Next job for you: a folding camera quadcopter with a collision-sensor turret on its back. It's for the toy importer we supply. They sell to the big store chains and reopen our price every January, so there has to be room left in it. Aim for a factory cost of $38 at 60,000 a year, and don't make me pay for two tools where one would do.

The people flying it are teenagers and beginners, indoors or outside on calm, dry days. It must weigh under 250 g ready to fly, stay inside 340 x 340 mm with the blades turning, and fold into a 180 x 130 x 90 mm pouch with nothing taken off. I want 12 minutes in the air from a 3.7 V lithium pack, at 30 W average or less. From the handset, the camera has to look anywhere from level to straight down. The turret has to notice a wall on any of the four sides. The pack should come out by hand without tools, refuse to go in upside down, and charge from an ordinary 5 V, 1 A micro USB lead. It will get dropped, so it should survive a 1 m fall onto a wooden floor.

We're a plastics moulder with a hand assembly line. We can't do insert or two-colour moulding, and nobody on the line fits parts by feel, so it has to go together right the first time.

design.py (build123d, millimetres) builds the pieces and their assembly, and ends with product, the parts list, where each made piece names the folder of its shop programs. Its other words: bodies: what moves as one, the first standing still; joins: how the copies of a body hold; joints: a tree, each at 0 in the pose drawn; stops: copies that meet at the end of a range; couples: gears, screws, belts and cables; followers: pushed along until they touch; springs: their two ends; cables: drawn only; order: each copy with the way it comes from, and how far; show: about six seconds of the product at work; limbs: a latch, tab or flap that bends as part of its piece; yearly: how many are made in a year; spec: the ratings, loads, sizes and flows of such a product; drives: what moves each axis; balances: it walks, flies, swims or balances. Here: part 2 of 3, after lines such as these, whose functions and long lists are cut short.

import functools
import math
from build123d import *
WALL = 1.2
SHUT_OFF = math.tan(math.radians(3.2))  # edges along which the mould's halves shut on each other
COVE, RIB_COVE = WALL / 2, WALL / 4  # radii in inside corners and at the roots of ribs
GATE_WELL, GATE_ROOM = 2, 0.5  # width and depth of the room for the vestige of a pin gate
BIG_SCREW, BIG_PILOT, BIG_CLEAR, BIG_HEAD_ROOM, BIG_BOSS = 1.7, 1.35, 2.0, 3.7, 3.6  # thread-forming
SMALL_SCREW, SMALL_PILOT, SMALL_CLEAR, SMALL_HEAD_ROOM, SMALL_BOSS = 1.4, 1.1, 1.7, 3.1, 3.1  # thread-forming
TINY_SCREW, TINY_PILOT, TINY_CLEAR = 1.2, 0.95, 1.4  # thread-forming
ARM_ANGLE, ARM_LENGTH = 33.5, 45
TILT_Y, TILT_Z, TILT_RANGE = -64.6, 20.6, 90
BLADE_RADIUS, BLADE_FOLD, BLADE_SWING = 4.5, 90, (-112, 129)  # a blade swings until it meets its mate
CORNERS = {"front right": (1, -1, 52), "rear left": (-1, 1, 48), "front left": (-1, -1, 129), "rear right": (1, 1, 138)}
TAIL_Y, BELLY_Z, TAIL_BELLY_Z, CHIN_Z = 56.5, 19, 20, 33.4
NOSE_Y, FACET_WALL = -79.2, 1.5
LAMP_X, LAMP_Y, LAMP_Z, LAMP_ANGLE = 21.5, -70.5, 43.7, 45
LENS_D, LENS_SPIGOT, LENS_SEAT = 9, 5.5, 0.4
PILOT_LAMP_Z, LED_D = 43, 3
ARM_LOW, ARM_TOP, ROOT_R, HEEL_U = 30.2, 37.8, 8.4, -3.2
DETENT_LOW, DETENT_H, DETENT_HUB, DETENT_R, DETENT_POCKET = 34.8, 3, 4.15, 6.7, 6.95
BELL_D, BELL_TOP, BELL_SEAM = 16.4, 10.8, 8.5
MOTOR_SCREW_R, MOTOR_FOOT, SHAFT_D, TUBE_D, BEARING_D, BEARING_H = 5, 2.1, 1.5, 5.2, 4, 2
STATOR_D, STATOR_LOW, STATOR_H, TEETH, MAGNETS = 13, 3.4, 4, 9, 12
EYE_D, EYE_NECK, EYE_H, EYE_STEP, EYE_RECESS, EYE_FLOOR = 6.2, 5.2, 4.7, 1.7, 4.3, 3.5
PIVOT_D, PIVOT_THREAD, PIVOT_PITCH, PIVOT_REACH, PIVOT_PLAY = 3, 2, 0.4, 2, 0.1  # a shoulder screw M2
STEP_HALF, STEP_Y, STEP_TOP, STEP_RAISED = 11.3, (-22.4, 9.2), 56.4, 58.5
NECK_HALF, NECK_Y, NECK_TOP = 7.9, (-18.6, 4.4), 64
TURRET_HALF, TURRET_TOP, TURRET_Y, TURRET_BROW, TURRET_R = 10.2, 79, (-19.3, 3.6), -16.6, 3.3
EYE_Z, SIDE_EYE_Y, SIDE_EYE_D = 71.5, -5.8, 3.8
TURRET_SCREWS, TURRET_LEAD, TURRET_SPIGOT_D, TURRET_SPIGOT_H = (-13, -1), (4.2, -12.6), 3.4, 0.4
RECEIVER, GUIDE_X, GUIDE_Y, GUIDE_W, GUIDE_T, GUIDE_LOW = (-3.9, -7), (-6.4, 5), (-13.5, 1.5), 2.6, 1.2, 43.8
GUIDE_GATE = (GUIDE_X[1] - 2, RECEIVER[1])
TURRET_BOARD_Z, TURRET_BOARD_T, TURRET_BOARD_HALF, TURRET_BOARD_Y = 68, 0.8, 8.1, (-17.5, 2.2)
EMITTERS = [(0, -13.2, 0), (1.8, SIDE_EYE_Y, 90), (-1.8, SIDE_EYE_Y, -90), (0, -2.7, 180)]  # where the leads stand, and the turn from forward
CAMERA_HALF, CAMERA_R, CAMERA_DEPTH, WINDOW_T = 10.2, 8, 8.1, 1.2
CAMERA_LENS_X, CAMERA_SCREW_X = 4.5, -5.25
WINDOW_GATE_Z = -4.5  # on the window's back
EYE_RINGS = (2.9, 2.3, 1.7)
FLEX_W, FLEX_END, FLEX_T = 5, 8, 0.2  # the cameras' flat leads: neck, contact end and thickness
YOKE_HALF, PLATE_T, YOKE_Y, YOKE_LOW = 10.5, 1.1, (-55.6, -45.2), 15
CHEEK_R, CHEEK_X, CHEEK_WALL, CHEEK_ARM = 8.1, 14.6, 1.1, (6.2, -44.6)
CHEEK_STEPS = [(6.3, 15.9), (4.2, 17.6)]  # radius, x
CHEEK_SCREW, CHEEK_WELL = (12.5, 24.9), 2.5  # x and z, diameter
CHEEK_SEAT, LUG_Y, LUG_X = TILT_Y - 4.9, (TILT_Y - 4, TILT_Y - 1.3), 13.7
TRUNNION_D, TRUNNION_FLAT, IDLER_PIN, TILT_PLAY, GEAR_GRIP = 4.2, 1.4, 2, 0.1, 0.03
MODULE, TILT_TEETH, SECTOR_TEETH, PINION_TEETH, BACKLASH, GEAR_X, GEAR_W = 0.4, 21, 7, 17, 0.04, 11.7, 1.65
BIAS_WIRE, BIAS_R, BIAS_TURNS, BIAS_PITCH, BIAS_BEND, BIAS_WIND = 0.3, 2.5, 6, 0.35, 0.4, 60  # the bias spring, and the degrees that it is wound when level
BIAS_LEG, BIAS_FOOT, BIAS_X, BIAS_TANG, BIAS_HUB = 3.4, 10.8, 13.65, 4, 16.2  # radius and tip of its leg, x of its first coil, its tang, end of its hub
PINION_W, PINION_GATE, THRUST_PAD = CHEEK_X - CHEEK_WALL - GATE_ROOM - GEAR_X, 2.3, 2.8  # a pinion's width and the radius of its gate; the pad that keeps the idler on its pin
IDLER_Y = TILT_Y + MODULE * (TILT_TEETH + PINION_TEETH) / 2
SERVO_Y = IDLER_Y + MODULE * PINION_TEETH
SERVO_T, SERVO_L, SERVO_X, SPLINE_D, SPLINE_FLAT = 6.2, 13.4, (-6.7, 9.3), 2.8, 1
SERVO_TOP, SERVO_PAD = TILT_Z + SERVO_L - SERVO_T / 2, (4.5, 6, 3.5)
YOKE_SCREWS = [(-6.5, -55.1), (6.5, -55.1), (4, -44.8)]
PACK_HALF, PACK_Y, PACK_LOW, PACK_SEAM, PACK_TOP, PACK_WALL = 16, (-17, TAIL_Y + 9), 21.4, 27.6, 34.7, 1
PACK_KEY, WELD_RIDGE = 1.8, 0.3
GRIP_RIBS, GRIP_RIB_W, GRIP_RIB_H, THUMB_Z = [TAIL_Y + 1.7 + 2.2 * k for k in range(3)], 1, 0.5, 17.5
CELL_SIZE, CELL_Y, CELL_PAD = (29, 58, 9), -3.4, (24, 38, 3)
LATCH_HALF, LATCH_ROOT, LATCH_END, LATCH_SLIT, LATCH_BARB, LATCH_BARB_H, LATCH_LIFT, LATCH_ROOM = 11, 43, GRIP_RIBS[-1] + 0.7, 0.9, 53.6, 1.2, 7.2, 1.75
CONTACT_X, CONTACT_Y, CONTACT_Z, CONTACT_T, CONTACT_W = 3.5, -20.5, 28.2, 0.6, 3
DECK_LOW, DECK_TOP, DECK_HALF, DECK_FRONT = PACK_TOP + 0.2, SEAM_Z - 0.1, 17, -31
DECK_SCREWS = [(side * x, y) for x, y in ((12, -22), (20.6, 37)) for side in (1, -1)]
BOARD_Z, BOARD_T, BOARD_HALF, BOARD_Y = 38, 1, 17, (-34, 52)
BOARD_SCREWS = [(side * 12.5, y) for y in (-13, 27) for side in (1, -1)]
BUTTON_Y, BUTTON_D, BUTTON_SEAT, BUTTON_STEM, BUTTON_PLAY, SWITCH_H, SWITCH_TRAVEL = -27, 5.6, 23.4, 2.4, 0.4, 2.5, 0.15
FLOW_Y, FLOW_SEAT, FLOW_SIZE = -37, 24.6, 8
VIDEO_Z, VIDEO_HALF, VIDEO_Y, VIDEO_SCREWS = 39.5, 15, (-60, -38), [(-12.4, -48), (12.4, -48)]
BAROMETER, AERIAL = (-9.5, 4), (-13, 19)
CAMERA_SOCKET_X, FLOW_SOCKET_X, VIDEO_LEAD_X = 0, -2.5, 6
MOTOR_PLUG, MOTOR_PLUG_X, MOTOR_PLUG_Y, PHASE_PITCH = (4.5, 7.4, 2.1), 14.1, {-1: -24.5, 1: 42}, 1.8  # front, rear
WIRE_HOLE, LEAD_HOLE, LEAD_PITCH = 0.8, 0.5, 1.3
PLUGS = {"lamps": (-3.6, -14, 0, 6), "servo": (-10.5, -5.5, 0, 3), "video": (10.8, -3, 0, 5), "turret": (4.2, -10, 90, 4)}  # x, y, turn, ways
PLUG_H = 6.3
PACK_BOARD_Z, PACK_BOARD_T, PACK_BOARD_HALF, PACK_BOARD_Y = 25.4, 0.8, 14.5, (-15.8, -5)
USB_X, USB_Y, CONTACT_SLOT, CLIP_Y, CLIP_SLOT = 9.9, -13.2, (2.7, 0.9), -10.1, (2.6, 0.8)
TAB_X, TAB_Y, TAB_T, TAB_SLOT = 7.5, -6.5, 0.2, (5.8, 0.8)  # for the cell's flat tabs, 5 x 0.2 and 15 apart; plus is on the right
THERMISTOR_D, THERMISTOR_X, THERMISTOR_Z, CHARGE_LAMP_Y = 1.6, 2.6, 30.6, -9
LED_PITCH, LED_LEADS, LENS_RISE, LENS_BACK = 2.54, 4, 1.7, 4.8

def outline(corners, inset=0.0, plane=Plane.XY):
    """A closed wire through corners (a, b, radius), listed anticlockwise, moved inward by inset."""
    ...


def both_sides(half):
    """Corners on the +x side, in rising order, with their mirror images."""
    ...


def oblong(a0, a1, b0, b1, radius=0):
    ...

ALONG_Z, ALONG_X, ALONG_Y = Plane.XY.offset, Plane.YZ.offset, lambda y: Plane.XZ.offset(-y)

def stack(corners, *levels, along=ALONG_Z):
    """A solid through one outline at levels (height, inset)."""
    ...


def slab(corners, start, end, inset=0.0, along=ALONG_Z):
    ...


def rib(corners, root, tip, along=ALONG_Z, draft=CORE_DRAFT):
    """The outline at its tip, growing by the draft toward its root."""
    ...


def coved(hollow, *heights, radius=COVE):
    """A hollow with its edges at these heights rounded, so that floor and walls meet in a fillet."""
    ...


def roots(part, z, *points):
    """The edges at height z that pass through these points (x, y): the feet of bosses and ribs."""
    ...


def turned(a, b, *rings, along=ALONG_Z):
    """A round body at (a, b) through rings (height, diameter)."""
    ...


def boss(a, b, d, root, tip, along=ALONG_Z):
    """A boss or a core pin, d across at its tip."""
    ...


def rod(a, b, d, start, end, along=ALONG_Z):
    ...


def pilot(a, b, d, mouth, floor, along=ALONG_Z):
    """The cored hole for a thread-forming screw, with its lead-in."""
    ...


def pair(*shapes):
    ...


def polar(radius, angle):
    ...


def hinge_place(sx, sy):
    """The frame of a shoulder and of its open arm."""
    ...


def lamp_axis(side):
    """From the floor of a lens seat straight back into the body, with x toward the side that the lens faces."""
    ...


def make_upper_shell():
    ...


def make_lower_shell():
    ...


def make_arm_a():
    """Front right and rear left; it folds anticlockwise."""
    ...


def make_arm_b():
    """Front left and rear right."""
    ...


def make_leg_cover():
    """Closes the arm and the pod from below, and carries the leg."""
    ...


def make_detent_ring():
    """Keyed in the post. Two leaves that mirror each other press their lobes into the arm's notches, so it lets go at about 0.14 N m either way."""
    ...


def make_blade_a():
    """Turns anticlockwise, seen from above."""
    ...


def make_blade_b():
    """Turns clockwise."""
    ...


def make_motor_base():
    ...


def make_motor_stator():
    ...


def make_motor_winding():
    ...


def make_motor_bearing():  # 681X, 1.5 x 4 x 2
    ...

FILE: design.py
def make_motor_bell():
    """The spoked cap, with its shaft and the tapped holes for the blades."""
    with BuildPart() as bell:
        add(turned(0, 0, (BELL_SEAM, BELL_D - 0.2), (BELL_SEAM + 0.1, BELL_D), (BELL_TOP - 0.3, BELL_D), (BELL_TOP, BELL_D - 0.6)))
        with BuildSketch(ALONG_Z(BELL_SEAM)) as windows:
            Circle(BELL_D / 2 - 1.1)
            Rectangle(1.2, BELL_D, mode=Mode.SUBTRACT)
            Rectangle(BELL_D, 3.2, mode=Mode.SUBTRACT)
            Circle(2.6, mode=Mode.SUBTRACT)
            fillet(windows.vertices(), 0.5)
        extrude(amount=3, mode=Mode.SUBTRACT)
        add([rod(side * BLADE_RADIUS, 0, 2 * PIVOT_THREAD + 0.4, BELL_SEAM, BELL_TOP) for side in (1, -1)])
        add(turned(0, 0, (0, SHAFT_D), (0.3, SHAFT_D), (0.3, 1.1), (0.7, 1.1), (0.7, SHAFT_D), (STATOR_LOW + STATOR_H + 0.05, SHAFT_D), (STATOR_LOW + STATOR_H + 0.05, 2.2), (BELL_SEAM, 3.4)))
        add([rod(side * BLADE_RADIUS, 0, PIVOT_THREAD, BELL_SEAM, BELL_TOP) for side in (1, -1)], mode=Mode.SUBTRACT)
    return bell.part


def make_motor_ring():
    with BuildPart() as ring:
        add(turned(0, 0, (STATOR_LOW - 0.8, BELL_D), (BELL_SEAM - 0.1, BELL_D), (BELL_SEAM, BELL_D - 0.2)))
        Cylinder(BELL_D / 2 - 0.5, 30, mode=Mode.SUBTRACT)
    return ring.part


def make_motor_magnets():
    with BuildPart() as magnets:
        with BuildSketch(ALONG_Z(STATOR_LOW - 0.3)):
            Circle(BELL_D / 2 - 0.5)
            Circle(STATOR_D / 2 + 0.2, mode=Mode.SUBTRACT)
            with PolarLocations(STATOR_D / 2 + 0.3, MAGNETS):
                Rectangle(1.2, 0.6, mode=Mode.SUBTRACT)
        extrude(amount=STATOR_H + 0.6)
    return magnets.part


def make_motor_clip():
    with BuildPart() as clip:
        with BuildSketch(ALONG_Z(0.35)):
            Circle(1.4)
            Circle(0.55, mode=Mode.SUBTRACT)
            with Locations((1, 0)):
                Rectangle(2, 0.8, mode=Mode.SUBTRACT)
        extrude(amount=0.35)
    return clip.part


# ---------------------------------------------------------------- Turret
def neck_plan():
    return oblong(-NECK_HALF, NECK_HALF, *NECK_Y, 1)


def guide_cross(xs, ys):
    """The plan of the light guide, or of its channels."""
    (x, y), half = RECEIVER, GUIDE_W / 2
    left, right, front, back = x - half, x + half, y - half, y + half
    corners = [(xs[1], front), (xs[1], back), (right, back), (right, ys[1]), (left, ys[1]), (left, back), (xs[0], back), (xs[0], front), (left, front), (left, ys[0]), (right, ys[0]), (right, front)]
    return [(a, b, 0) for a, b in corners]


def guide_channels(wall=0.0):  # their mouths lie in the head's shadow
    """They open under the turret's head on all four sides; their length shades the guide from the light that the nose and the blades throw back."""
    return slab(guide_cross((-12, 12), (-24, 10)), NECK_TOP - GUIDE_T - 0.1 - wall, NECK_TOP + 1, -0.1 - wall)


def make_turret_neck():
    with BuildPart() as neck:
        add(stack(neck_plan(), (STEP_TOP, 0), (NECK_TOP - 0.4, 0.85), (NECK_TOP, 1.25)))
        add(stack(neck_plan(), (STEP_TOP, WALL), (NECK_TOP - WALL, WALL + 0.75)) - guide_channels(1), mode=Mode.SUBTRACT)
        add([boss(0, y, BIG_CLEAR + 2.1, NECK_TOP - 0.5, STEP_TOP) for y in TURRET_SCREWS])
        add([boss(0, y, BIG_CLEAR, STEP_TOP, NECK_TOP) for y in TURRET_SCREWS], mode=Mode.SUBTRACT)
        add([turret_lead_hole(), *(boss(0, y, TURRET_SPIGOT_D + 0.25, NECK_TOP, NECK_TOP - TURRET_SPIGOT_H) for y in TURRET_SCREWS)], mode=Mode.SUBTRACT)
        add([guide_channels(), rod(*RECEIVER, GUIDE_W + 0.6, NECK_TOP - 3, NECK_TOP)], mode=Mode.SUBTRACT)
    return neck.part


def make_light_guide():
    """Its four ends look out under the emitters, outside their housing; four facets at 45 degrees turn the echo down its stem to the receiver on the main board."""
    top = NECK_TOP - 0.1
    x, y = RECEIVER
    with BuildPart() as guide:
        add(slab(guide_cross(GUIDE_X, GUIDE_Y), top - GUIDE_T, top))
        add(boss(x, y, GUIDE_W, top - GUIDE_T, GUIDE_LOW))
        add(stack(oblong(x - GUIDE_T, x + GUIDE_T, y - GUIDE_T, y + GUIDE_T), (top, 0), (top - GUIDE_T + 0.1, GUIDE_T - 0.1)), mode=Mode.SUBTRACT)
    return guide.part


def turret_lead_hole():
    return slab(oblong(TURRET_LEAD[0] - 1.5, TURRET_LEAD[0] + 1.3, TURRET_LEAD[1] - 3, TURRET_LEAD[1] + 3, 1), NECK_TOP - 2, NECK_TOP + 2.1)


def guide_gate_well():
    """In the head's foot, over the light guide's gate."""
    return turned(*GUIDE_GATE, (NECK_TOP, GATE_WELL + 0.4), (NECK_TOP + GATE_ROOM, GATE_WELL))


def turret_section():
    return oblong(-TURRET_HALF, TURRET_HALF, NECK_TOP, TURRET_TOP, TURRET_R)


def turret_room():
    front, back = TURRET_Y
    return stack(turret_section(), (front - 1, 1.3), (front + 1.6, 1.35), (front + 1.6, 1.6), (back - WALL, 1.8), along=ALONG_Y)


@functools.cache
def make_turret_head():
    front, back = TURRET_Y
    with BuildPart() as turret:
        add(stack(turret_section(), (front, 0.85), (front + 0.5, 0.35), (TURRET_BROW, 0), (back - 0.5, 0.2), (back, 0.7), along=ALONG_Y))
        add(stack(oblong(-6.5, 6.5, NECK_TOP, NECK_TOP + 1), (TURRET_BROW, 0), (back - 0.6, 0), along=ALONG_Y))  # the flat that stands on the neck
        add([boss(0, y, TURRET_SPIGOT_D, NECK_TOP, NECK_TOP - TURRET_SPIGOT_H) for y in TURRET_SCREWS])  # they locate it on the neck
        add(turret_room(), mode=Mode.SUBTRACT)
        add(rib(oblong(-1.7, 1.7, NECK_TOP + 1, TURRET_BOARD_Z - 0.7), back - 1, front + 2.6, ALONG_Y))  # takes the screws
        for low, high in ((TURRET_BOARD_Z - 1.25, TURRET_BOARD_Z - 0.2), (TURRET_BOARD_Z + TURRET_BOARD_T + 0.2, TURRET_BOARD_Z + TURRET_BOARD_T + 1.25)):  # the board's slots
            add(pair(rib(oblong(TURRET_BOARD_HALF - 0.7, TURRET_HALF - 0.9, low, high), back - 1, TURRET_BOARD_Y[0] + 1, ALONG_Y)))
        add([rod(SIDE_EYE_Y, EYE_Z, SIDE_EYE_D, -12, 12, ALONG_X), rod(0, EYE_Z, SIDE_EYE_D, back - 1.3, back + 1, ALONG_Y)], mode=Mode.SUBTRACT)
        add(guide_gate_well(), mode=Mode.SUBTRACT)
        add([turret_lead_hole(), *(pilot(0, y, BIG_PILOT, NECK_TOP - TURRET_SPIGOT_H, TURRET_BOARD_Z - 0.4) for y in TURRET_SCREWS)], mode=Mode.SUBTRACT)
    return turret.part


def make_turret_face():
    front = TURRET_Y[0]
    with BuildPart() as face:
        add(slab(turret_section(), front + 0.5, front + 1.6, 1.4, ALONG_Y))
        add(turned(0, EYE_Z, (front + 0.5, LED_D + 1.1), (front + 0.9, LED_D + 0.3), (front + 1.6, LED_D + 0.3), along=ALONG_Y), mode=Mode.SUBTRACT)
    return face.part


def make_turret_board():
    with BuildPart() as board:
        with BuildSketch():
            with Locations((0, sum(TURRET_BOARD_Y) / 2)):
                RectangleRounded(2 * TURRET_BOARD_HALF, TURRET_BOARD_Y[1] - TURRET_BOARD_Y[0], 1)
            for x, y, turn in EMITTERS:
                with Locations(Location((x, y), turn)), GridLocations(LED_PITCH, 1, 2, 1):
                    Circle(WIRE_HOLE / 2, mode=Mode.SUBTRACT)
            with Locations(TURRET_LEAD), GridLocations(1, LEAD_PITCH, 1, 4):
                Circle(LEAD_HOLE / 2, mode=Mode.SUBTRACT)
        extrude(amount=TURRET_BOARD_T)
    return board.part


def led_body():
    """A 3 mm lamp, from its flange along z."""
    with BuildPart() as lamp:
        with BuildSketch(Plane.XZ):
            with BuildLine():
                Polyline((0, 5.2), (0, 0), (1.9, 0), (1.9, 1), (LED_D / 2, 1), (LED_D / 2, 3.7))
                RadiusArc((LED_D / 2, 3.7), (0, 5.2), -LED_D / 2)
            make_face()
        revolve(axis=Axis.Z)
    return lamp.part


def make_emitter():
    """Its leads are bent down into the board; it looks along -y."""
    high = EYE_Z - TURRET_BOARD_Z
    with BuildPart() as emitter:
        add(led_body().moved(Location((0, -1.1, high), (90, 0, 0))))
        add(pair(slab([(-1.2, high - 0.25, 0), (-0.25, high - 0.25, 0), (-0.25, -0.4, 0), (0.25, -0.4, 0), (0.25, high + 0.25, 0), (-1.2, high + 0.25, 0)], LED_PITCH / 2 - 0.25, LED_PITCH / 2 + 0.25, along=ALONG_X)))
    return emitter.part


# ---------------------------------------------------------------- Lamps
def make_lamp():
    with BuildPart() as lamp:
        add(led_body())
        Box(LED_D, 0.5, LED_LEADS, align=(Align.CENTER, Align.CENTER, Align.MAX))
    return lamp.part


def lens_floor():
    """The floor of the seat, seen from a lens whose spigot lies along z."""
    across, along = polar(1, LAMP_ANGLE)
    return Plane((0, 0, 0), x_dir=(along, 0, across), z_dir=(across, 0, -along))


def make_lens():
    with BuildPart() as lens:
        with BuildSketch(Plane(lens_floor().origin, x_dir=lens_floor().x_dir, z_dir=-lens_floor().y_dir)):
            with BuildLine():
                Polyline((LENS_D / 2, LENS_SEAT), (LENS_D / 2 - LENS_SEAT, 0), (0, 0), (0, LENS_SEAT + LENS_RISE))
                SagittaArc((0, LENS_SEAT + LENS_RISE), (LENS_D / 2, LENS_SEAT), 0.38)
            make_face()
        revolve(axis=Axis((0, 0, 0), lens_floor().z_dir))
        add(split(boss(0, 0, LENS_SPIGOT - 0.1, -4, LENS_BACK), lens_floor(), Keep.BOTTOM, mode=Mode.PRIVATE))
        add(boss(0, 0, LED_D + 0.05, LENS_BACK, 0.5), mode=Mode.SUBTRACT)
    return lens.part


# ---------------------------------------------------------------- Camera; its pieces stand about the tilt axis
def camera_section():
    side, top = CAMERA_HALF, CAMERA_R
    right = [(side - 0.45, -top + 0.5, 2.8), (side + 0.05, 0, 30), (side - 0.45, top - 0.5, 2.8)]
    return both_sides([(0, -top - 0.05, 50), *right, (0, top + 0.05, 50)])


def camera_back_body(wall):
    """Less round at the top than below, where it swings past the yoke."""
    side = [(-9, -CAMERA_R - 0.1, 0), (CAMERA_R, -CAMERA_R - 0.1, CAMERA_R + 0.3), (CAMERA_R, CAMERA_R + 0.1, 3.5), (-9, CAMERA_R + 0.3, 0)]
    return stack(camera_section(), (0, wall), (CAMERA_R, wall + 0.12), along=ALONG_Y) & slab(side, -15, 15, wall, ALONG_X)


def trunnion_holes():
    """Keyed and tight for the tilt gear on the right, and a plain bore on the left."""
    return [flatted(TRUNNION_D - GEAR_GRIP, TRUNNION_FLAT - GEAR_GRIP / 2, 7.6, 12), rod(0, 0, TRUNNION_D + TILT_PLAY, -12, -7.7, ALONG_X)]

def flex_slot():
    """The camera's flat lead leaves by its back, and only bends as the camera tilts; its contact end goes through lengthwise."""
    return rib(oblong(-FLEX_W / 2 - 0.1, FLEX_W / 2 + 0.1, -CAMERA_R - 2, 3.7, 0.8), CAMERA_R + 1, 1.7, ALONG_Y, SHUT_OFF)


def trunnion_hubs(floor):
    """Half hubs round the trunnions, from the floor of one half of the housing to its rim."""
    return pair(rib(oblong(7.7, CAMERA_HALF - 0.6, -3.2, 3.2), floor, 0, ALONG_Y))


def window_recess():
    return stack(camera_section(), (-CAMERA_DEPTH - 0.1, 1.15), (-CAMERA_DEPTH + WINDOW_T, 1.18), along=ALONG_Y)


@functools.cache
def make_camera_front():
    inside = -CAMERA_DEPTH + WINDOW_T + 1
    with BuildPart() as front:
        add(stack(camera_section(), (0, 0), (-CAMERA_DEPTH + 0.2, 0.08), (-CAMERA_DEPTH, 0.25), along=ALONG_Y))
        add([stack(camera_section(), (0, 1.1), (inside, 1.2), along=ALONG_Y), window_recess()], mode=Mode.SUBTRACT)
        add([*trunnion_hubs(inside), boss(CAMERA_SCREW_X, 0, SMALL_BOSS, inside, 0, ALONG_Y), boss(CAMERA_LENS_X, 0, 7, inside, inside + 1.5, ALONG_Y)])
        add([*trunnion_holes(), pilot(CAMERA_SCREW_X, 0, SMALL_PILOT, 0, -4.5, ALONG_Y), rod(CAMERA_LENS_X, 0, 5.1, -CAMERA_DEPTH, inside + 1.5, ALONG_Y)], mode=Mode.SUBTRACT)
        add(rod(0, WINDOW_GATE_Z, GATE_WELL, -CAMERA_DEPTH, inside, ALONG_Y), mode=Mode.SUBTRACT)  # clears the window's gate
    return front.part


def camera_screw_well():
    return boss(CAMERA_SCREW_X, 0, SMALL_HEAD_ROOM, CAMERA_R + 1, 1, ALONG_Y)


@functools.cache
def make_camera_back():
    lips = [slab(oblong(-2, 2, side * (CAMERA_R - 2.3), side * (CAMERA_R - 1.25)), -1.2, 0, along=ALONG_Y) for side in (1, -1)]
    webs = [rib(oblong(-2, 2, side * (CAMERA_R - 2.3), side * CAMERA_R), CAMERA_R, 0, ALONG_Y) for side in (1, -1)]
    with BuildPart() as back:
        add(camera_back_body(0))
        add(camera_back_body(1.1), mode=Mode.SUBTRACT)
        add([inner & camera_back_body(0.5) for inner in (*trunnion_hubs(CAMERA_R), *webs, boss(CAMERA_SCREW_X, 0, SMALL_HEAD_ROOM + 2, CAMERA_R, 0, ALONG_Y))])
        add(lips)
        add([*trunnion_holes(), camera_screw_well(), flex_slot(), rod(CAMERA_SCREW_X, 0, SMALL_CLEAR, -1, 2, ALONG_Y)], mode=Mode.SUBTRACT)
    return back.part


def make_camera_window():
    with BuildPart() as window:
        add(slab(camera_section(), -CAMERA_DEPTH, -CAMERA_DEPTH + WINDOW_T, 1.23, ALONG_Y))
        with BuildSketch(ALONG_Y(-CAMERA_DEPTH)):  # the rings round the lens, and the blind eye
            with Locations((CAMERA_LENS_X, 0)):
                for radius in EYE_RINGS:
                    Circle(radius)
                    Circle(radius - 0.3, mode=Mode.SUBTRACT)
            with Locations((-CAMERA_LENS_X, 0)):
                Circle(EYE_RINGS[0])
        extrude(amount=-0.1, mode=Mode.SUBTRACT)
    return window.part


def make_camera_module():
    """Its lens looks along +z from the shoulder of its holder."""
    with BuildPart() as module:
        Cylinder(2.5, 2.3, align=(Align.CENTER, Align.CENTER, Align.MIN))
        Cylinder(3, 1.5, align=(Align.CENTER, Align.CENTER, Align.MAX))
        with Locations((0, 0, -1.2)):
            Box(6, 6, 0.8, align=(Align.CENTER, Align.CENTER, Align.MAX))
    return module.part


def cheek_room(start, end, inset=0.0, taper=0.0):
    """The hollow of a cheek, which the yoke's plate closes."""
    half, back = CHEEK_ARM[0] - CHEEK_WALL, CHEEK_ARM[1] - CHEEK_WALL
    side = [(back, TILT_Z - half, 0.6), (back, TILT_Z + half, 0.6), (TILT_Y - half, TILT_Z + half, half - 0.1), (TILT_Y - half, TILT_Z - half, half - 0.1)]
    return stack(side, (start, inset), (end, inset + taper), along=ALONG_X)


def yoke_gap():
    """The room between the yoke's plates, a little wider below."""
    return slab(both_sides([(YOKE_HALF + 0.15, 5, 0), (YOKE_HALF - 0.15, CHIN_Z + 1, 0)]), -90, -30, along=ALONG_Y)


def yoke_room():
    return coved(stack(oblong(-YOKE_HALF + 1.1, YOKE_HALF - 1.1, YOKE_Y[0] + 1.1, YOKE_Y[1] - 1.15, COVE + 0.2), (YOKE_LOW + WALL, 0.1), (CHIN_Z + 1, -0.1)), YOKE_LOW + WALL)


def cheek_lug(play=0.0):
    """Stands on each plate of the yoke, and takes the cheek's screw."""
    z = CHEEK_SCREW[1]
    return stack(oblong(LUG_Y[0] + play, LUG_Y[1], z - 1.3, z + 1.3, 0.5), (YOKE_HALF - 1, -play - 0.04), (LUG_X + play, -play), along=ALONG_X)


@functools.cache
def make_camera_yoke():
    """Hangs under the chin, holds the servo between ribs, and carries the tilt bearings in two plates."""
    outer, floor = YOKE_HALF + PLATE_T, YOKE_LOW + 0.5
    servo_front, servo_back = SERVO_Y - SERVO_T / 2, SERVO_Y + SERVO_T / 2
    with BuildPart() as yoke:
        add(stack(oblong(-YOKE_HALF + 0.05, YOKE_HALF - 0.05, *YOKE_Y), (YOKE_LOW, 0.1), (CHIN_Z, -0.1)) & slab(oblong(-YOKE_HALF, YOKE_HALF, -70, -30), 0, 40))
        add(pair(cheek_room(YOKE_HALF - 1, outer, 0.08) + cheek_lug() - (yoke_gap() & slab(oblong(-20, 20, -90, YOKE_Y[0] + 0.6), 0, 40))))
        add(turned(*YOKE_SCREWS[2], (25, 1.4), (28, SMALL_BOSS), (CHIN_Z, SMALL_BOSS + 0.1)))  # takes a knock from below
        add(yoke_room(), mode=Mode.SUBTRACT)
        for x, y in YOKE_SCREWS[:2]:
            add([turned(x, y, (26.5, 1), (28, SMALL_BOSS), (CHIN_Z, SMALL_BOSS + 0.1)), rib(oblong(x - 1.6, x + 1.6, YOKE_Y[0] + 0.6, servo_front - 0.2), floor, CHIN_Z)])
        add(pair(rib(oblong(4.5, 5.5, servo_back + 0.17, YOKE_Y[1] - 0.6), floor, SERVO_TOP - 1)))  # behind the servo
        add(rib(oblong(-YOKE_HALF + 0.6, SERVO_X[1], SERVO_Y - 0.55, SERVO_Y + 0.55), floor, TILT_Z - SERVO_T / 2))  # under it
        add(rib(oblong(-YOKE_HALF + 0.6, SERVO_X[0] - 0.15, SERVO_Y - 0.5, SERVO_Y + 0.5), floor, TILT_Z + SERVO_T / 2))  # at its end
        add(rod(IDLER_Y, TILT_Z, IDLER_PIN, outer, GEAR_X + PINION_W, ALONG_X))
        add([pilot(x, y, SMALL_PILOT, CHIN_Z, CHIN_Z - 4) for x, y in YOKE_SCREWS], mode=Mode.SUBTRACT)
        add([*yoke_openings(), *pair(rod(*CHEEK_SCREW, TINY_PILOT, LUG_Y[0] - 0.2, LUG_Y[1] + 0.2, ALONG_Y))], mode=Mode.SUBTRACT)
    return yoke.part


def yoke_openings():
    """The two bearings, the hole for the bias spring's leg, the slot for the servo's shaft, and the notch by which the camera's flat lead goes in and up."""
    bearings = pair(rod(TILT_Y, TILT_Z, TRUNNION_D + TILT_PLAY, YOKE_HALF - 0.3, 13, ALONG_X))
    anchor = rod(TILT_Y - BIAS_LEG, TILT_Z + (1 - BIAS_WIRE) / 2, 1, YOKE_HALF - 0.3, 13, ALONG_X)
    slot = slab(oblong(SERVO_Y - 1.7, SERVO_Y + 1.7, TILT_Z - 1.7, 40, 1.6), YOKE_HALF - 1.4, 13, along=ALONG_X)
    notch = rib(oblong(-FLEX_END / 2 - 0.1, FLEX_END / 2 + 0.1, YOKE_Y[0] - 1, YOKE_Y[0] + 1.4), YOKE_LOW - 1, TILT_Z + 4, draft=SHUT_OFF)
    return [*bearings, anchor, slot, notch]


def cheek_well():
    return turned(*CHEEK_SCREW, (TILT_Y - 10, CHEEK_WELL + 0.1), (CHEEK_SEAT, CHEEK_WELL), (CHEEK_SEAT, TINY_CLEAR), (LUG_Y[0] + 0.1, TINY_CLEAR), along=ALONG_Y)


@functools.cache
def cheek_cover():
    """It fits over the yoke's plate, and one screw holds it to the lug."""
    (step_r, step_x), (cap_r, cap_x) = CHEEK_STEPS
    with BuildPart() as cheek:
        add(turned(TILT_Y, TILT_Z, (YOKE_HALF, 2 * CHEEK_R), (CHEEK_X - 0.4, 2 * CHEEK_R - 0.1), (CHEEK_X, 2 * CHEEK_R - 0.9), along=ALONG_X))
        add(stack(oblong(TILT_Y, CHEEK_ARM[1], TILT_Z - CHEEK_ARM[0], TILT_Z + CHEEK_ARM[0], 1), (YOKE_HALF, 0), (CHEEK_X - 0.3, 0.05), (CHEEK_X, 0.35), along=ALONG_X))
        add(turned(TILT_Y, TILT_Z, (CHEEK_X, 2 * step_r), (step_x - 0.3, 2 * step_r), (step_x, 2 * step_r - 0.6), (step_x, 2 * cap_r), (cap_x - 0.3, 2 * cap_r), (cap_x, 2 * cap_r - 0.6), along=ALONG_X))
        add([cheek_room(YOKE_HALF, CHEEK_X - CHEEK_WALL, taper=0.04), turned(TILT_Y, TILT_Z, (CHEEK_X - 1.2, 2 * cap_r - 0.8), (cap_x - 1.2, 2 * cap_r - 2), along=ALONG_X), cheek_lug(0.1)], mode=Mode.SUBTRACT)
        add(cheek_well(), mode=Mode.SUBTRACT)
    return cheek.part


def make_right_cheek():
    """Covers the tilt gears and the bias spring."""
    with BuildPart() as cheek:
        add(cheek_cover())
        add(boss(IDLER_Y, TILT_Z, THRUST_PAD, CHEEK_X - CHEEK_WALL, GEAR_X + PINION_W + TILT_PLAY, ALONG_X))
    return cheek.part


def make_left_cheek():
    """Carries the idle trunnion."""
    with BuildPart() as cheek:
        add(cheek_cover().mirror(Plane.YZ))
        add(turned(TILT_Y, TILT_Z, (-CHEEK_STEPS[1][1] + 1, TRUNNION_D + 0.1), (-8.3, TRUNNION_D - 0.05), (-8, TRUNNION_D - 0.5), along=ALONG_X))
        add(boss(TILT_Y, TILT_Z, 2, -7, -CHEEK_X, ALONG_X), mode=Mode.SUBTRACT)
    return cheek.part


def gear_face(teeth, kept=None):
    """Involute teeth of 20 degrees about the x axis, the last of them pointing to +y. If only some are kept, it is a sector."""
    pitch = MODULE * teeth / 2
    base, root, tip = pitch * math.cos(math.radians(20)), pitch - 1.25 * MODULE, pitch + MODULE
    involute = lambda r: math.tan(math.acos(base / r)) - math.acos(base / r)
    half = lambda r: math.degrees((math.pi * MODULE / 2 - BACKLASH) / (2 * pitch) + involute(pitch) - involute(max(r, base)))
    edges = []
    for k in range(1 - (kept or teeth), 1):
        at = lambda r, side, k=k: (0, *polar(r, k * 360 / teeth + side * half(r)))
        edges += [Edge.make_line(at(root, -1), at(base, -1)), Edge.make_three_point_arc(at(base, -1), at(pitch, -1), at(tip, -1)), Edge.make_line(at(tip, -1), at(tip, 1)),
                  Edge.make_three_point_arc(at(tip, 1), at(pitch, 1), at(base, 1)), Edge.make_line(at(base, 1), at(root, 1)), Edge.make_line(at(root, 1), at(root, -1, k + 1))]
    if kept:
        edges += Wire.make_polygon([edges[-1] @ 1, (0, -1, 1), edges[0] @ 0], close=False).edges()
    return Face(Wire(edges))


def flatted(d, flat, start, end):
    """A shaft along x, with a flat toward +y."""
    return rod(0, 0, d, start, end, ALONG_X) - slab(oblong(-20, 20, flat, 5), -5, 5)


def bias_coil():
    """The angle from the bias spring's leg to the start of its coil, the degrees of coil, and the x at which its tang lies."""
    start = math.degrees(math.acos(BIAS_R / BIAS_LEG))
    wound = 360 * BIAS_TURNS + 90 - start
    return start, wound, BIAS_X + BIAS_PITCH * wound / 360


def make_tilt_gear():
    """A sector, with the camera's trunnion on one side and a slotted hub for the bias spring on the other."""
    outer = GEAR_X + GEAR_W
    with BuildPart() as gear:
        extrude(gear_face(TILT_TEETH, SECTOR_TEETH).moved(Pos(GEAR_X, 0, 0)), GEAR_W, dir=(1, 0, 0))
        add(turned(0, 0, (CAMERA_HALF + 0.1, TRUNNION_D), (GEAR_X, TRUNNION_D), (GEAR_X, TRUNNION_D + 1), (outer, TRUNNION_D + 1), (outer, TRUNNION_D), (BIAS_HUB - 0.3, TRUNNION_D - 0.05), (BIAS_HUB, TRUNNION_D - 0.6), along=ALONG_X))
        add(flatted(TRUNNION_D, TRUNNION_FLAT, 7.8, GEAR_X) & turned(0, 0, (7.8, TRUNNION_D - 0.6), (8.3, TRUNNION_D + 0.4), (GEAR_X, TRUNNION_D + 0.4), along=ALONG_X))
        add([boss(0, 0, 1.4, 7.8, GEAR_X, ALONG_X), boss(0, 0, 2, BIAS_HUB, GEAR_X + 1, ALONG_X)], mode=Mode.SUBTRACT)
        add(slab(oblong(BIAS_BEND - BIAS_WIRE, BIAS_BEND + BIAS_WIRE, -3, 3), bias_coil()[2] - BIAS_WIRE, BIAS_HUB, along=ALONG_X), mode=Mode.SUBTRACT)
    return gear.part


def make_bias_spring():
    """Presses the tilt gear toward level with 0.9 to 2.2 N mm, so that all the gears stay on one flank. Its leg stands in the yoke, its tang in the gear's hub."""
    start, _, last = bias_coil()
    corner, tangent, half = Vector(BIAS_X, -BIAS_LEG, 0), Vector(BIAS_X, *polar(BIAS_R, 180 + start)), BIAS_WIRE / 2
    legs = [[(BIAS_FOOT, -BIAS_LEG, 0), corner, tangent], [(last, -0.1, -BIAS_R + 0.02), (last, BIAS_BEND, -BIAS_R + 0.02), (last, BIAS_BEND, BIAS_TANG - BIAS_R)]]
    with BuildPart() as spring:
        add(rod(0, 0, 2 * (BIAS_R + half + 0.01), BIAS_X - half - 0.01, last + half + 0.01, ALONG_X) - rod(0, 0, 2 * (BIAS_R - half - 0.01), 0, 20, ALONG_X))
        for points in legs:
            with BuildLine() as path:
                FilletPolyline(*points, radius=BIAS_BEND)
            with BuildSketch(Plane(path.wire() @ 0, z_dir=path.wire() % 0)):
                Circle(half)
            sweep(path=path.wire())
    return spring.part


def make_idler_gear():
    with BuildPart() as gear:
        extrude(gear_face(PINION_TEETH).moved(Pos(GEAR_X, 0, 0)), PINION_W, dir=(1, 0, 0))
        add(rod(0, 0, IDLER_PIN + TILT_PLAY, 10, 15, ALONG_X), mode=Mode.SUBTRACT)
    return gear.part


def make_servo_gear():
    with BuildPart() as gear:
        extrude(gear_face(PINION_TEETH).moved(Pos(GEAR_X, 0, 0)), PINION_W, dir=(1, 0, 0))
        add(flatted(SPLINE_D - GEAR_GRIP, SPLINE_FLAT - GEAR_GRIP / 2, 10, 15), mode=Mode.SUBTRACT)
    return gear.part


def foam_pad(size):
    with BuildPart() as pad:
        Box(*size, align=(Align.CENTER, Align.CENTER, Align.MIN))
    return pad.part


def make_servo_pad():
    """The chin squeezes it onto the servo."""
    return foam_pad(SERVO_PAD)


def make_servo_case():
    with BuildPart() as case:
        add(slab(oblong(-SERVO_T / 2, SERVO_T / 2, -SERVO_T / 2, SERVO_L - SERVO_T / 2, 0.5), *SERVO_X, along=ALONG_X))
        add(rod(0, 0, SPLINE_D + 0.06, SERVO_X[1] - 3, SERVO_X[1], ALONG_X), mode=Mode.SUBTRACT)
    return case.part


def make_servo_shaft():
    with BuildPart() as shaft:
        add([rod(0, 0, SPLINE_D, SERVO_X[1] - 2.95, GEAR_X, ALONG_X), flatted(SPLINE_D, SPLINE_FLAT, GEAR_X - 1, GEAR_X + GEAR_W)])
    return shaft.part


# ---------------------------------------------------------------- Battery, all
def pack_plan(radius=1.5):
    return oblong(-PACK_HALF, PACK_HALF, *PACK_Y, radius)


def pack_hollow(floor):
    """The inside of the tray or of the lid, from the seam to its floor."""
    return coved(stack(pack_plan(1.7), (floor, PACK_WALL + 0.1), (PACK_SEAM, PACK_WALL)), floor, radius=PACK_WALL / 2)


def pack_mouths():
    """Funnels for the two blade contacts, and the mouth for the micro USB B socket, 8 x 3.1."""
    front = PACK_Y[0]
    funnel = both_sides([(1.2, front - 1, 0), (1.2, front, 0), (0.55, front + 0.8, 0), (0.55, front + PACK_WALL + 0.15, 0)])
    slots = pair(slab(funnel, CONTACT_Z - 2, CONTACT_Z + 2).moved(Pos(CONTACT_X, 0, 0)))
    return [*slots, slab(oblong(USB_X - 4, USB_X + 4, front - 1, front + PACK_WALL + 0.15), PACK_SEAM - 1.6, PACK_SEAM + 1.5)]


def pack_vents(low):
    """They let the board's heat out, and show the charge lamp."""
    return [slab(oblong(USB_X + x - 0.5, USB_X + x + 0.5, PACK_BOARD_Y[0] + 2, CHARGE_LAMP_Y + 1, 0.4), low - 0.1, low + PACK_WALL + 0.1) for x in (-2.3, 0, 2.3)]


def grip_ribs(body, tip):
    """Bands of a body that is a little larger than the pack, where the pack stands out of the tail."""
    return [body & rib(oblong(-20, 20, y - GRIP_RIB_W / 2, y + GRIP_RIB_W / 2), PACK_SEAM, tip) for y in GRIP_RIBS]


def latch_slit():
    """Frees the latch's tongue on three sides."""
    tongue = oblong(-LATCH_HALF, LATCH_HALF, LATCH_ROOT - 5, LATCH_END, 0.6)
    slit = slab(tongue, PACK_LOW - 1, PACK_LOW + 1.5 * PACK_WALL, -LATCH_SLIT) - slab(tongue, 0, 40)
    return (slit & slab(oblong(-20, 20, LATCH_ROOT, 70), 0, 40)).fuse(*pair(rod(LATCH_HALF + LATCH_SLIT / 2, LATCH_ROOT, LATCH_SLIT, PACK_LOW - 1, PACK_LOW + PACK_WALL)))


def make_pack_tray():
    """A thumb on the tongue's three tall ribs lifts the barb with about 4 N, and draws the pack out with a finger on the lid."""
    floor = PACK_LOW + PACK_WALL
    barb = [(LATCH_BARB - 3.6, PACK_LOW, 0), (LATCH_BARB - 0.5, PACK_LOW - LATCH_BARB_H, 0), (LATCH_BARB, PACK_LOW - LATCH_BARB_H, 0), (LATCH_BARB, PACK_LOW, 0)]
    with BuildPart() as tray:
        add(stack(pack_plan(), (PACK_LOW, 0.5), (PACK_LOW + 0.4, 0.1), (PACK_SEAM, 0)))
        add(grip_ribs(stack(pack_plan(), (PACK_LOW + 0.5, 0.2), (floor + 0.2, 0.1 - GRIP_RIB_H), (PACK_SEAM, -GRIP_RIB_H)), PACK_LOW))
        add(pack_hollow(floor), mode=Mode.SUBTRACT)
        add(pair(rib(oblong(PACK_BOARD_HALF - 0.6, PACK_HALF - 0.6, PACK_Y[0] + 0.6, PACK_BOARD_Y[1]), floor, PACK_BOARD_Z)))  # ledges for the board
        add(rib(oblong(-13.4, 13.4, CELL_Y - 1.35, CELL_Y - 0.3), floor, PACK_SEAM))  # shields the cell from the board
        fillet(roots(tray, floor, (0, CELL_Y - 1.35), (0, CELL_Y - 0.3)), RIB_COVE)
        add(latch_slit(), mode=Mode.SUBTRACT)
        add(slab(barb, -LATCH_HALF, LATCH_HALF, along=ALONG_X))
        add([rib(oblong(-LATCH_HALF + 1, LATCH_HALF - 1, y - GRIP_RIB_W / 2, y + GRIP_RIB_W / 2, 0.3), PACK_LOW, THUMB_Z) for y in GRIP_RIBS])
        add([*pack_mouths(), *pack_vents(PACK_LOW)], mode=Mode.SUBTRACT)
    return tray.part


def lid_body(wall):
    """Its long edges are chamfered, so that it passes the deck's keys only this way up."""
    section = both_sides([(PACK_HALF + 3, PACK_LOW, 0), (PACK_HALF + 3, PACK_TOP - PACK_KEY - 3, 0), (PACK_HALF - PACK_KEY - 3, PACK_TOP + 3, 0)])
    top = [(PACK_TOP - wall, wall + 0.1)] if wall else [(PACK_TOP - 0.4, 0.1), (PACK_TOP, 0.5)]
    body = pack_hollow(PACK_TOP - wall) if wall == PACK_WALL else stack(pack_plan(), (PACK_SEAM, wall), *top)
    return body & slab(section, PACK_Y[0] - 2, PACK_Y[1] + 2, wall, ALONG_Y)


def weld_ridge():
    """The energy director; it is drawn as moulded, and melts into the tray's rim."""
    middle = PACK_WALL / 2
    outer, inner = (stack(pack_plan(), (PACK_SEAM - WELD_RIDGE, middle + side * 0.03), (PACK_SEAM, middle + side * WELD_RIDGE)) for side in (-1, 1))
    return outer - inner


def make_pack_lid():
    ceiling, back, cell_end = PACK_TOP - PACK_WALL, PACK_Y[1], CELL_Y + CELL_SIZE[1]
    inner = [rib(oblong(-PACK_HALF + 1.25, PACK_HALF - 1.25, cell_end + 0.4, cell_end + 1.4), ceiling + 0.3, PACK_LOW + PACK_WALL + LATCH_ROOM)]  # stops the latch 0.55 short of the cell
    for y0, y1, wall in ((back - 3.6, back - 1.1, 0.4), (CELL_Y - 3, CELL_Y - 0.5, 0)):  # tongues that locate the lid
        inner += pair(rib(oblong(PACK_HALF - 2.1, PACK_HALF - 1.15, y0, y1, 0.4), ceiling + 0.3, PACK_SEAM - 1), rib(oblong(PACK_HALF - 2.1, PACK_HALF - 0.7, y0, y1 + wall, 0.4), ceiling + 0.3, PACK_SEAM))
    with BuildPart() as lid:
        add([lid_body(0), weld_ridge(), *grip_ribs(lid_body(-GRIP_RIB_H), PACK_TOP + 1)])
        add(lid_body(PACK_WALL), mode=Mode.SUBTRACT)
        add(inner[0].fuse(*inner[1:]) & (lid_body(PACK_WALL / 2) + slab(pack_plan(), PACK_LOW, PACK_SEAM, PACK_WALL / 2)))
        fillet(roots(lid, ceiling, (0, cell_end + 0.4), (0, cell_end + 1.4)), RIB_COVE)
        add([*pack_mouths(), *pack_vents(ceiling)], mode=Mode.SUBTRACT)
    return lid.part


def make_cell():
    with BuildPart() as cell:
        Box(*CELL_SIZE, align=(Align.CENTER, Align.MIN, Align.MAX))
        fillet(cell.edges().filter_by(Axis.Y), 1.5)
    return cell.part


def make_cell_pad():
    """Carries the cell 2.3 over the tray's floor, and gives as the cell swells."""
    return foam_pad(CELL_PAD)


def make_thermistor():
    with BuildPart() as bead:
        add(turned(0, 0, (-1.8, 0.9), (-1.2, THERMISTOR_D), (1.2, THERMISTOR_D), (1.8, 0.6)))
    return bead.part


def make_pack_board():
    """Guards and charges the cell."""
    with BuildPart() as board:
        with BuildSketch():
            with Locations((0, sum(PACK_BOARD_Y) / 2)):
                RectangleRounded(2 * PACK_BOARD_HALF, PACK_BOARD_Y[1] - PACK_BOARD_Y[0], 1)
            with Locations((0, CLIP_Y)), GridLocations(2 * CONTACT_X, 1, 2, 1):
                SlotOverall(*CLIP_SLOT, mode=Mode.SUBTRACT)
            with Locations((0, TAB_Y)), GridLocations(2 * TAB_X, 1, 2, 1):
                SlotOverall(*TAB_SLOT, mode=Mode.SUBTRACT)
            with Locations((THERMISTOR_X, TAB_Y)), GridLocations(LEAD_PITCH, 1, 2, 1):
                Circle(LEAD_HOLE / 2, mode=Mode.SUBTRACT)
        extrude(amount=PACK_BOARD_T)
    return board.part


def make_blade_socket():
    front, top = PACK_BOARD_Y[0], PACK_BOARD_Z + PACK_BOARD_T
    with BuildPart() as housing:
        add(slab(oblong(-5.5, 5.5, front, CLIP_Y + 0.8), top, CONTACT_Z + 2.4))
        add(pair(*(slab(oblong(CONTACT_X - half, CONTACT_X + half, start, CLIP_Y + 0.15), top, CONTACT_Z + CONTACT_W / 2 + 0.3) for half, start in ((0.55, front), (1.05, front + 0.7)))), mode=Mode.SUBTRACT)
    return housing.part


def make_socket_clip():
    """Its two leaves are set closer than the blade is thick."""
    pinch = CONTACT_T / 2 - 0.1
    leaf = [(0.6, -4.8, 0), (0.9, -4.8, 0), (pinch + 0.3, -3.7, 0), (1, -0.5, 0), (1, 0.15, 0)]
    hollow = [(0.6, -4.8, 0), (pinch, -3.7, 0), (0.7, -0.5, 0), (0.7, -0.15, 0)]
    with BuildPart() as clip:
        add(slab(both_sides(leaf), -CONTACT_W / 2 + 0.1, CONTACT_W / 2 - 0.1))
        add(slab(both_sides(hollow), -CONTACT_W, CONTACT_W), mode=Mode.SUBTRACT)
        add(slab(oblong(-0.9, 0.9, -0.15, 0.15), PACK_BOARD_Z - CONTACT_Z - 0.4, 0))
        add(slab(oblong(-0.9, 0.9, -0.3, 0.3), PACK_BOARD_Z - CONTACT_Z - 0.4, PACK_BOARD_Z + PACK_BOARD_T - CONTACT_Z))  # the tab is folded double
    return clip.part


def make_charging_socket():
    """Micro USB B; its mouth is 6.9 x 1.85."""
    with BuildPart() as socket_shell:
        add(slab(both_sides([(2.9, 0, 0), (3.75, 0.8, 0), (3.75, 2.45, 0.4)]), -3.6, 1.4, along=ALONG_Y))
        add(slab(both_sides([(2.9, 0, 0), (3.75, 0.8, 0), (3.75, 2.45, 0.4)]), -3.6, 0, 0.3, ALONG_Y), mode=Mode.SUBTRACT)
        add(slab(oblong(-2.5, 2.5, -2.7, 0.1), 1.25, 1.85))
    return socket_shell.part


def contact_outline():
    """Corners along and up from the foot of its leg: a blade for the battery, and a tab through the main board."""
    half, shoulder_z = CONTACT_W / 2, BOARD_Z - CONTACT_Z
    return [(-half, -half, 0.5), (9.5, -half, 1), (9.5, half, 1), (half, half, 0.5), (half, shoulder_z, 0.3), (0.8, shoulder_z, 0.3), (0.8, shoulder_z + BOARD_T + 0.8, 0.4), (-0.8, shoulder_z + BOARD_T + 0.8, 0.4), (-0.8, shoulder_z, 0.3), (-half, shoulder_z, 0.3)]


def make_contact():
    with BuildPart() as contact:
        extrude(Face(outline(contact_outline())), CONTACT_T)
    return contact.part


def make_deck():
    """The roof of the battery tunnel; it carries the main board."""
    edge = PACK_HALF + 0.2
    key = [(edge - PACK_KEY - 0.1, DECK_LOW, 0), (edge - 0.4, DECK_LOW - PACK_KEY + 0.3, 0), (edge, DECK_LOW - PACK_KEY + 0.3, 0), (edge, DECK_LOW, 0)]
    with BuildPart() as deck:
        with BuildSketch(ALONG_Z(DECK_LOW)):
            with Locations((0, DECK_FRONT)):
                RectangleRounded(2 * DECK_HALF, 52 - DECK_FRONT, 2, align=(Align.CENTER, Align.MIN))
                RectangleRounded(2 * PACK_HALF + 0.4, TAIL_Y - 0.2 - DECK_FRONT, 0.5, align=(Align.CENTER, Align.MIN))
            with Locations((0, DECK_SCREWS[-1][1])):
                SlotCenterToCenter(2 * abs(DECK_SCREWS[-1][0]), 4.4)
            with Locations(*DECK_SCREWS):
                Circle(SMALL_CLEAR / 2, mode=Mode.SUBTRACT)
            with Locations((0, 20)), GridLocations(7.5, 9, 3, 6):  # lets the cell's heat out
                Circle(2.2, mode=Mode.SUBTRACT)
            with Locations((0, CONTACT_Y + 4.1)), GridLocations(2 * CONTACT_X, 1, 2, 1):
                Rectangle(1.2, 11.4, mode=Mode.SUBTRACT)
        extrude(amount=DECK_TOP - DECK_LOW)
        add([boss(x, y, SMALL_BOSS, DECK_TOP, BOARD_Z) for x, y in BOARD_SCREWS])
        add(pair(slab(key, PACK_Y[0], TAIL_Y - 0.7, along=ALONG_Y)))  # a battery that is upside down stops at them
        add(boss(0, BUTTON_Y, BUTTON_STEM + 2.5, DECK_LOW, DECK_LOW - 2))  # guides the button
        add(rod(0, BUTTON_Y, BUTTON_STEM + 0.5, DECK_LOW - 2, DECK_TOP), mode=Mode.SUBTRACT)
        add(rib(oblong(-5.5, 5.5, CONTACT_Y - CONTACT_W / 2 - 1.2, CONTACT_Y - CONTACT_W / 2 - 0.2), DECK_LOW, CONTACT_Z - 1.5))  # backs the contacts
        add(pair(rib(oblong(7, 14, PACK_Y[0] - 1.4, PACK_Y[0] - 0.2), DECK_LOW, DECK_LOW - 3.5)))  # stops the battery
        add([pilot(x, y, SMALL_PILOT, BOARD_Z, DECK_LOW) for x, y in BOARD_SCREWS], mode=Mode.SUBTRACT)
    return deck.part


def make_main_board():
    with BuildPart() as board:
        with BuildSketch():
            with Locations((0, sum(BOARD_Y) / 2)):
                RectangleRounded(2 * BOARD_HALF, BOARD_Y[1] - BOARD_Y[0], 2)
            with Locations(*BOARD_SCREWS):
                Circle(SMALL_CLEAR / 2, mode=Mode.SUBTRACT)
            with Locations((0, CONTACT_Y)), GridLocations(2 * CONTACT_X, 1, 2, 1):
                SlotOverall(*CONTACT_SLOT, rotation=90, mode=Mode.SUBTRACT)
            with Locations(AERIAL):
                Circle(WIRE_HOLE / 2, mode=Mode.SUBTRACT)
        extrude(amount=BOARD_T)
    return board.part


def socket(ways):
    """An upright JST SH socket with its keyed plug."""
    with BuildPart() as plug:
        Box(ways + 2, 2.9, 4.25, align=(Align.CENTER, Align.CENTER, Align.MIN))
        with Locations((0, 0.2, 4.25)):
            Box(ways + 1, 2.2, PLUG_H - 4.25, align=(Align.CENTER, Align.CENTER, Align.MIN))
    return plug.part


def make_lamp_plug():
    return socket(PLUGS["lamps"][3])


def make_servo_plug():
    return socket(PLUGS["servo"][3])


def make_video_plug():
    return socket(PLUGS["video"][3])


def make_data_plug():
    return socket(PLUGS["turret"][3])


def make_motor_plug():
    """A low socket with its keyed plug, which is pressed in from above; the wires leave toward +x."""
    deep, wide, high = MOTOR_PLUG
    with BuildPart() as plug:
        Box(deep, wide, high - 0.4, align=(Align.CENTER, Align.CENTER, Align.MIN))
        add(slab([(deep / 2, -wide / 2 + 0.6, 0), (deep / 2, wide / 2 - 0.6, 0), (-deep / 2 + 1.6, wide / 2 - 0.6, 0), (-deep / 2 + 0.6, wide / 2 - 1.6, 0), (-deep / 2 + 0.6, -wide / 2 + 0.6, 0)], 0, high))
    return plug.part


def make_barometer_foam():
    with BuildPart() as foam:
        Box(6, 6, 3, align=(Align.CENTER, Align.CENTER, Align.MIN))
        Box(3.4, 3.4, 1.3, align=(Align.CENTER, Align.CENTER, Align.MIN), mode=Mode.SUBTRACT)
    return foam.part


def make_button():
    top = BOARD_Z - SWITCH_H - BUTTON_PLAY
    with BuildPart() as button:
        add(turned(0, 0, (BUTTON_SEAT - 3.4, BUTTON_D - 0.6), (BUTTON_SEAT - 3.1, BUTTON_D - 0.07), (BUTTON_SEAT, BUTTON_D), (BUTTON_SEAT, BUTTON_D + 2), (BUTTON_SEAT + 1, BUTTON_D + 1.95), (BUTTON_SEAT + 1, BUTTON_STEM + 0.25), (top - 0.3, BUTTON_STEM - 0.05), (top, BUTTON_STEM - 0.6)))
    return button.part


def make_switch():
    with BuildPart() as switch:
        Box(4.2, 3.2, 1.7, align=(Align.CENTER, Align.CENTER, Align.MAX))
        add(turned(0, 0, (-1.7, 2.3), (-1.5, 2.3), (-1.5, 2.7), (-1.2 + SWITCH_TRAVEL, 2.7)), mode=Mode.SUBTRACT)
    return switch.part

def make_switch_plunger():
    with BuildPart() as plunger:
        add(turned(0, 0, (-SWITCH_H, 2.2), (-1.5, 2.2), (-1.5, 2.6), (-1.2, 2.6)))
    return plunger.part


def make_flow_camera():
    with BuildPart() as camera:
        Box(FLOW_SIZE, FLOW_SIZE, 3, align=(Align.CENTER, Align.CENTER, Align.MIN))
        Cylinder(2.4, 1.4, align=(Align.CENTER, Align.CENTER, Align.MAX))
    return camera.part


def make_video_module():
    """Its sockets are on top: for the camera's flat lead at the front, for the flow camera's and for the lead to the main board at the back."""
    front, back = VIDEO_Y
    with BuildPart() as module:
        add(slab(oblong(-VIDEO_HALF, VIDEO_HALF, front, back, 1.5), 0, 0.8))
        add([slab(oblong(-8, 8, front + 5, back - 5), 0.8, 2.8), slab(oblong(VIDEO_LEAD_X - 3, VIDEO_LEAD_X + 3, back - 4, back - 0.5), 0.8, 3.7)])
        for x, mouth, way in ((CAMERA_SOCKET_X, front + 0.5, 1), (FLOW_SOCKET_X, back - 0.5, -1)):
            add(slab(oblong(x - FLEX_END / 2 - 0.8, x + FLEX_END / 2 + 0.8, mouth, mouth + 3.2 * way), 0.8, 2))
            add(slab(oblong(x - FLEX_END / 2, x + FLEX_END / 2, mouth, mouth + way), 1.25, 1.55), mode=Mode.SUBTRACT)
        add([rod(x, y, SMALL_CLEAR, -1, 2) for x, y in VIDEO_SCREWS], mode=Mode.SUBTRACT)
    return module.part


# ---------------------------------------------------------------- Screws; the origin is under the head, and the shank points down
def pan_screw(d, length, head_d, head_h, point):
    with BuildPart() as screw:
        add(turned(0, 0, (-length, d - point), (-length + 0.6 * point, d), (0, d), (0, head_d), (0.55 * head_h, head_d), (head_h, 0.7 * head_d)))
        with BuildSketch(ALONG_Z(head_h)):
            Rectangle(0.55 * head_d, 0.12 * head_d)
            Rectangle(0.12 * head_d, 0.55 * head_d)
        extrude(amount=-0.5 * head_h, mode=Mode.SUBTRACT)
    return screw.part


def make_shell_screw():
    return pan_screw(BIG_SCREW, 5, 3.2, 1.4, 1.4)


def make_long_screw():
    return pan_screw(BIG_SCREW, 12, 3.2, 1.4, 1.4)


def make_small_screw():
    return pan_screw(SMALL_SCREW, 4, 2.7, 1.15, 1.1)


def make_cheek_screw():
    return pan_screw(TINY_SCREW, 3, 2.3, 1, 1)


def make_motor_screw():
    return pan_screw(1.6, 3, 3.2, 1.3, 0.35)


def make_blade_screw():
    """Its shoulder seats on the bell, and leaves the blade free."""
    under_head, head_d = EYE_FLOOR + PIVOT_PLAY, EYE_RECESS - 0.3
    with BuildPart() as screw:
        add(turned(0, 0, (-PIVOT_REACH, PIVOT_THREAD - 0.4), (-PIVOT_REACH + 0.2, PIVOT_THREAD), (0, PIVOT_THREAD), (0, PIVOT_D), (under_head, PIVOT_D), (under_head, head_d), (under_head + 0.5, head_d), (under_head + 0.7, head_d - 0.5)))
        with BuildSketch(ALONG_Z(under_head + 0.7)):
            RegularPolygon(0.75, 6, major_radius=False)
        extrude(amount=-1.5, mode=Mode.SUBTRACT)
    return screw.part


# ---------------------------------------------------------------- Places
UP, DOWN, FORWARD, BACK, RIGHT, LEFT = [0, 0, 1], [0, 0, -1], [0, -1, 0], [0, 1, 0], [1, 0, 0], [-1, 0, 0]
HEAD_DOWN = (180, 0, 0)
TILT_PLACE = Location((0, TILT_Y, TILT_Z))
MODULE_PLACE = TILT_PLACE * Location((CAMERA_LENS_X, -CAMERA_DEPTH + WINDOW_T + 2.5, 0), (90, 0, 0))
LENS_PLACES = [lamp_axis(side).location for side in (1, -1)]
LAMP_PLACES = [*(place * Location((0, 0, LENS_BACK + 1), (180, 0, 90)) for place in LENS_PLACES), Location((0, NOSE_Y + 3.4, PILOT_LAMP_Z), (90, 0, 90))]
ARM_PLACES = [hinge_place(sx, sy) for sx, sy, _ in CORNERS.values()]
# Front rings lie with their lobes up, rear rings with their lobes down.
RING_PLACES = [place * (Location((0, 0, DETENT_LOW + DETENT_H), (0, 180, 0)) if sy > 0 else Pos(0, 0, DETENT_LOW)) for place, (_, sy, _) in zip(ARM_PLACES, CORNERS.values())]
MOTOR_PLUG_PLACES = [Location((sx * MOTOR_PLUG_X, MOTOR_PLUG_Y[sy], BOARD_Z + BOARD_T), 90 - 90 * sx) for sx, sy, _ in CORNERS.values()]
THERMISTOR_AT = (THERMISTOR_X, CELL_Y - THERMISTOR_D / 2, THERMISTOR_Z)
MOTOR_PLACES = [place * Pos(ARM_LENGTH, 0, ARM_TOP) for place in ARM_PLACES]
ROTOR_PLACES = [Location(place.position, angle) for place, (_, _, angle) in zip(MOTOR_PLACES, CORNERS.values())]
BLADE_PLACES = [place * Location((0, 0, BELL_TOP), turn) * Pos(BLADE_RADIUS, 0, 0) for place in ROTOR_PLACES for turn in (0, 180)]


def plug_place(name):
    x, y, turn, _ = PLUGS[name]
    return Location((x, y, BOARD_Z + BOARD_T), turn)


def spot(place, x=0.0, y=0.0, z=0.0):
    return [round(v, 3) for v in (place * Pos(x, y, z)).position]


def named(piece, *numbers):
    return [f"{piece}-{n}" for n in numbers]


if __name__ == "__main__":
    arm_a, arm_b, leg_cover, detent_ring, blade_a, blade_b = make_arm_a(), make_arm_b(), make_leg_cover(), make_detent_ring(), make_blade_a(), make_blade_b()
    base, stator, winding, bearing = make_motor_base(), make_motor_stator(), make_motor_winding(), make_motor_bearing()
    bell, flux_ring, magnets, clip = make_motor_bell(), make_motor_ring(), make_motor_magnets(), make_motor_clip()
    shell_screw, long_screw, small_screw, motor_screw, blade_screw = make_shell_screw(), make_long_screw(), make_small_screw(), make_motor_screw(), make_blade_screw()
    lens, lamp, emitter, contact, socket_clip = make_lens(), make_lamp(), make_emitter(), make_contact(), make_socket_clip()
    motor_plug, cheek_screw = make_motor_plug(), make_cheek_screw()
    assembly = Compound(children=[
        Location() * make_lower_shell(),  # Lower shell-1
        Location() * make_upper_shell(),  # Upper shell-1
        *[place * arm_a for place in ARM_PLACES[:2]],  # Arm A
        *[place * arm_b for place in ARM_PLACES[2:]],  # Arm B
        *[place * leg_cover for place in ARM_PLACES],  # Leg cover
        *[place * detent_ring for place in RING_PLACES],  # Detent ring
        *[place * base for place in MOTOR_PLACES],  # Motor base
        *[place * stator for place in MOTOR_PLACES],  # Motor stator
        *[place * winding for place in MOTOR_PLACES],  # Motor winding
        *[place * Pos(0, 0, z) * bearing for place in MOTOR_PLACES for z in (0.8, STATOR_LOW + STATOR_H - BEARING_H)],  # Motor bearing
        *[place * bell for place in ROTOR_PLACES],  # Motor bell
        *[place * flux_ring for place in ROTOR_PLACES],  # Motor ring
        *[place * magnets for place in ROTOR_PLACES],  # Motor magnets
        *[place * clip for place in ROTOR_PLACES],  # Motor clip
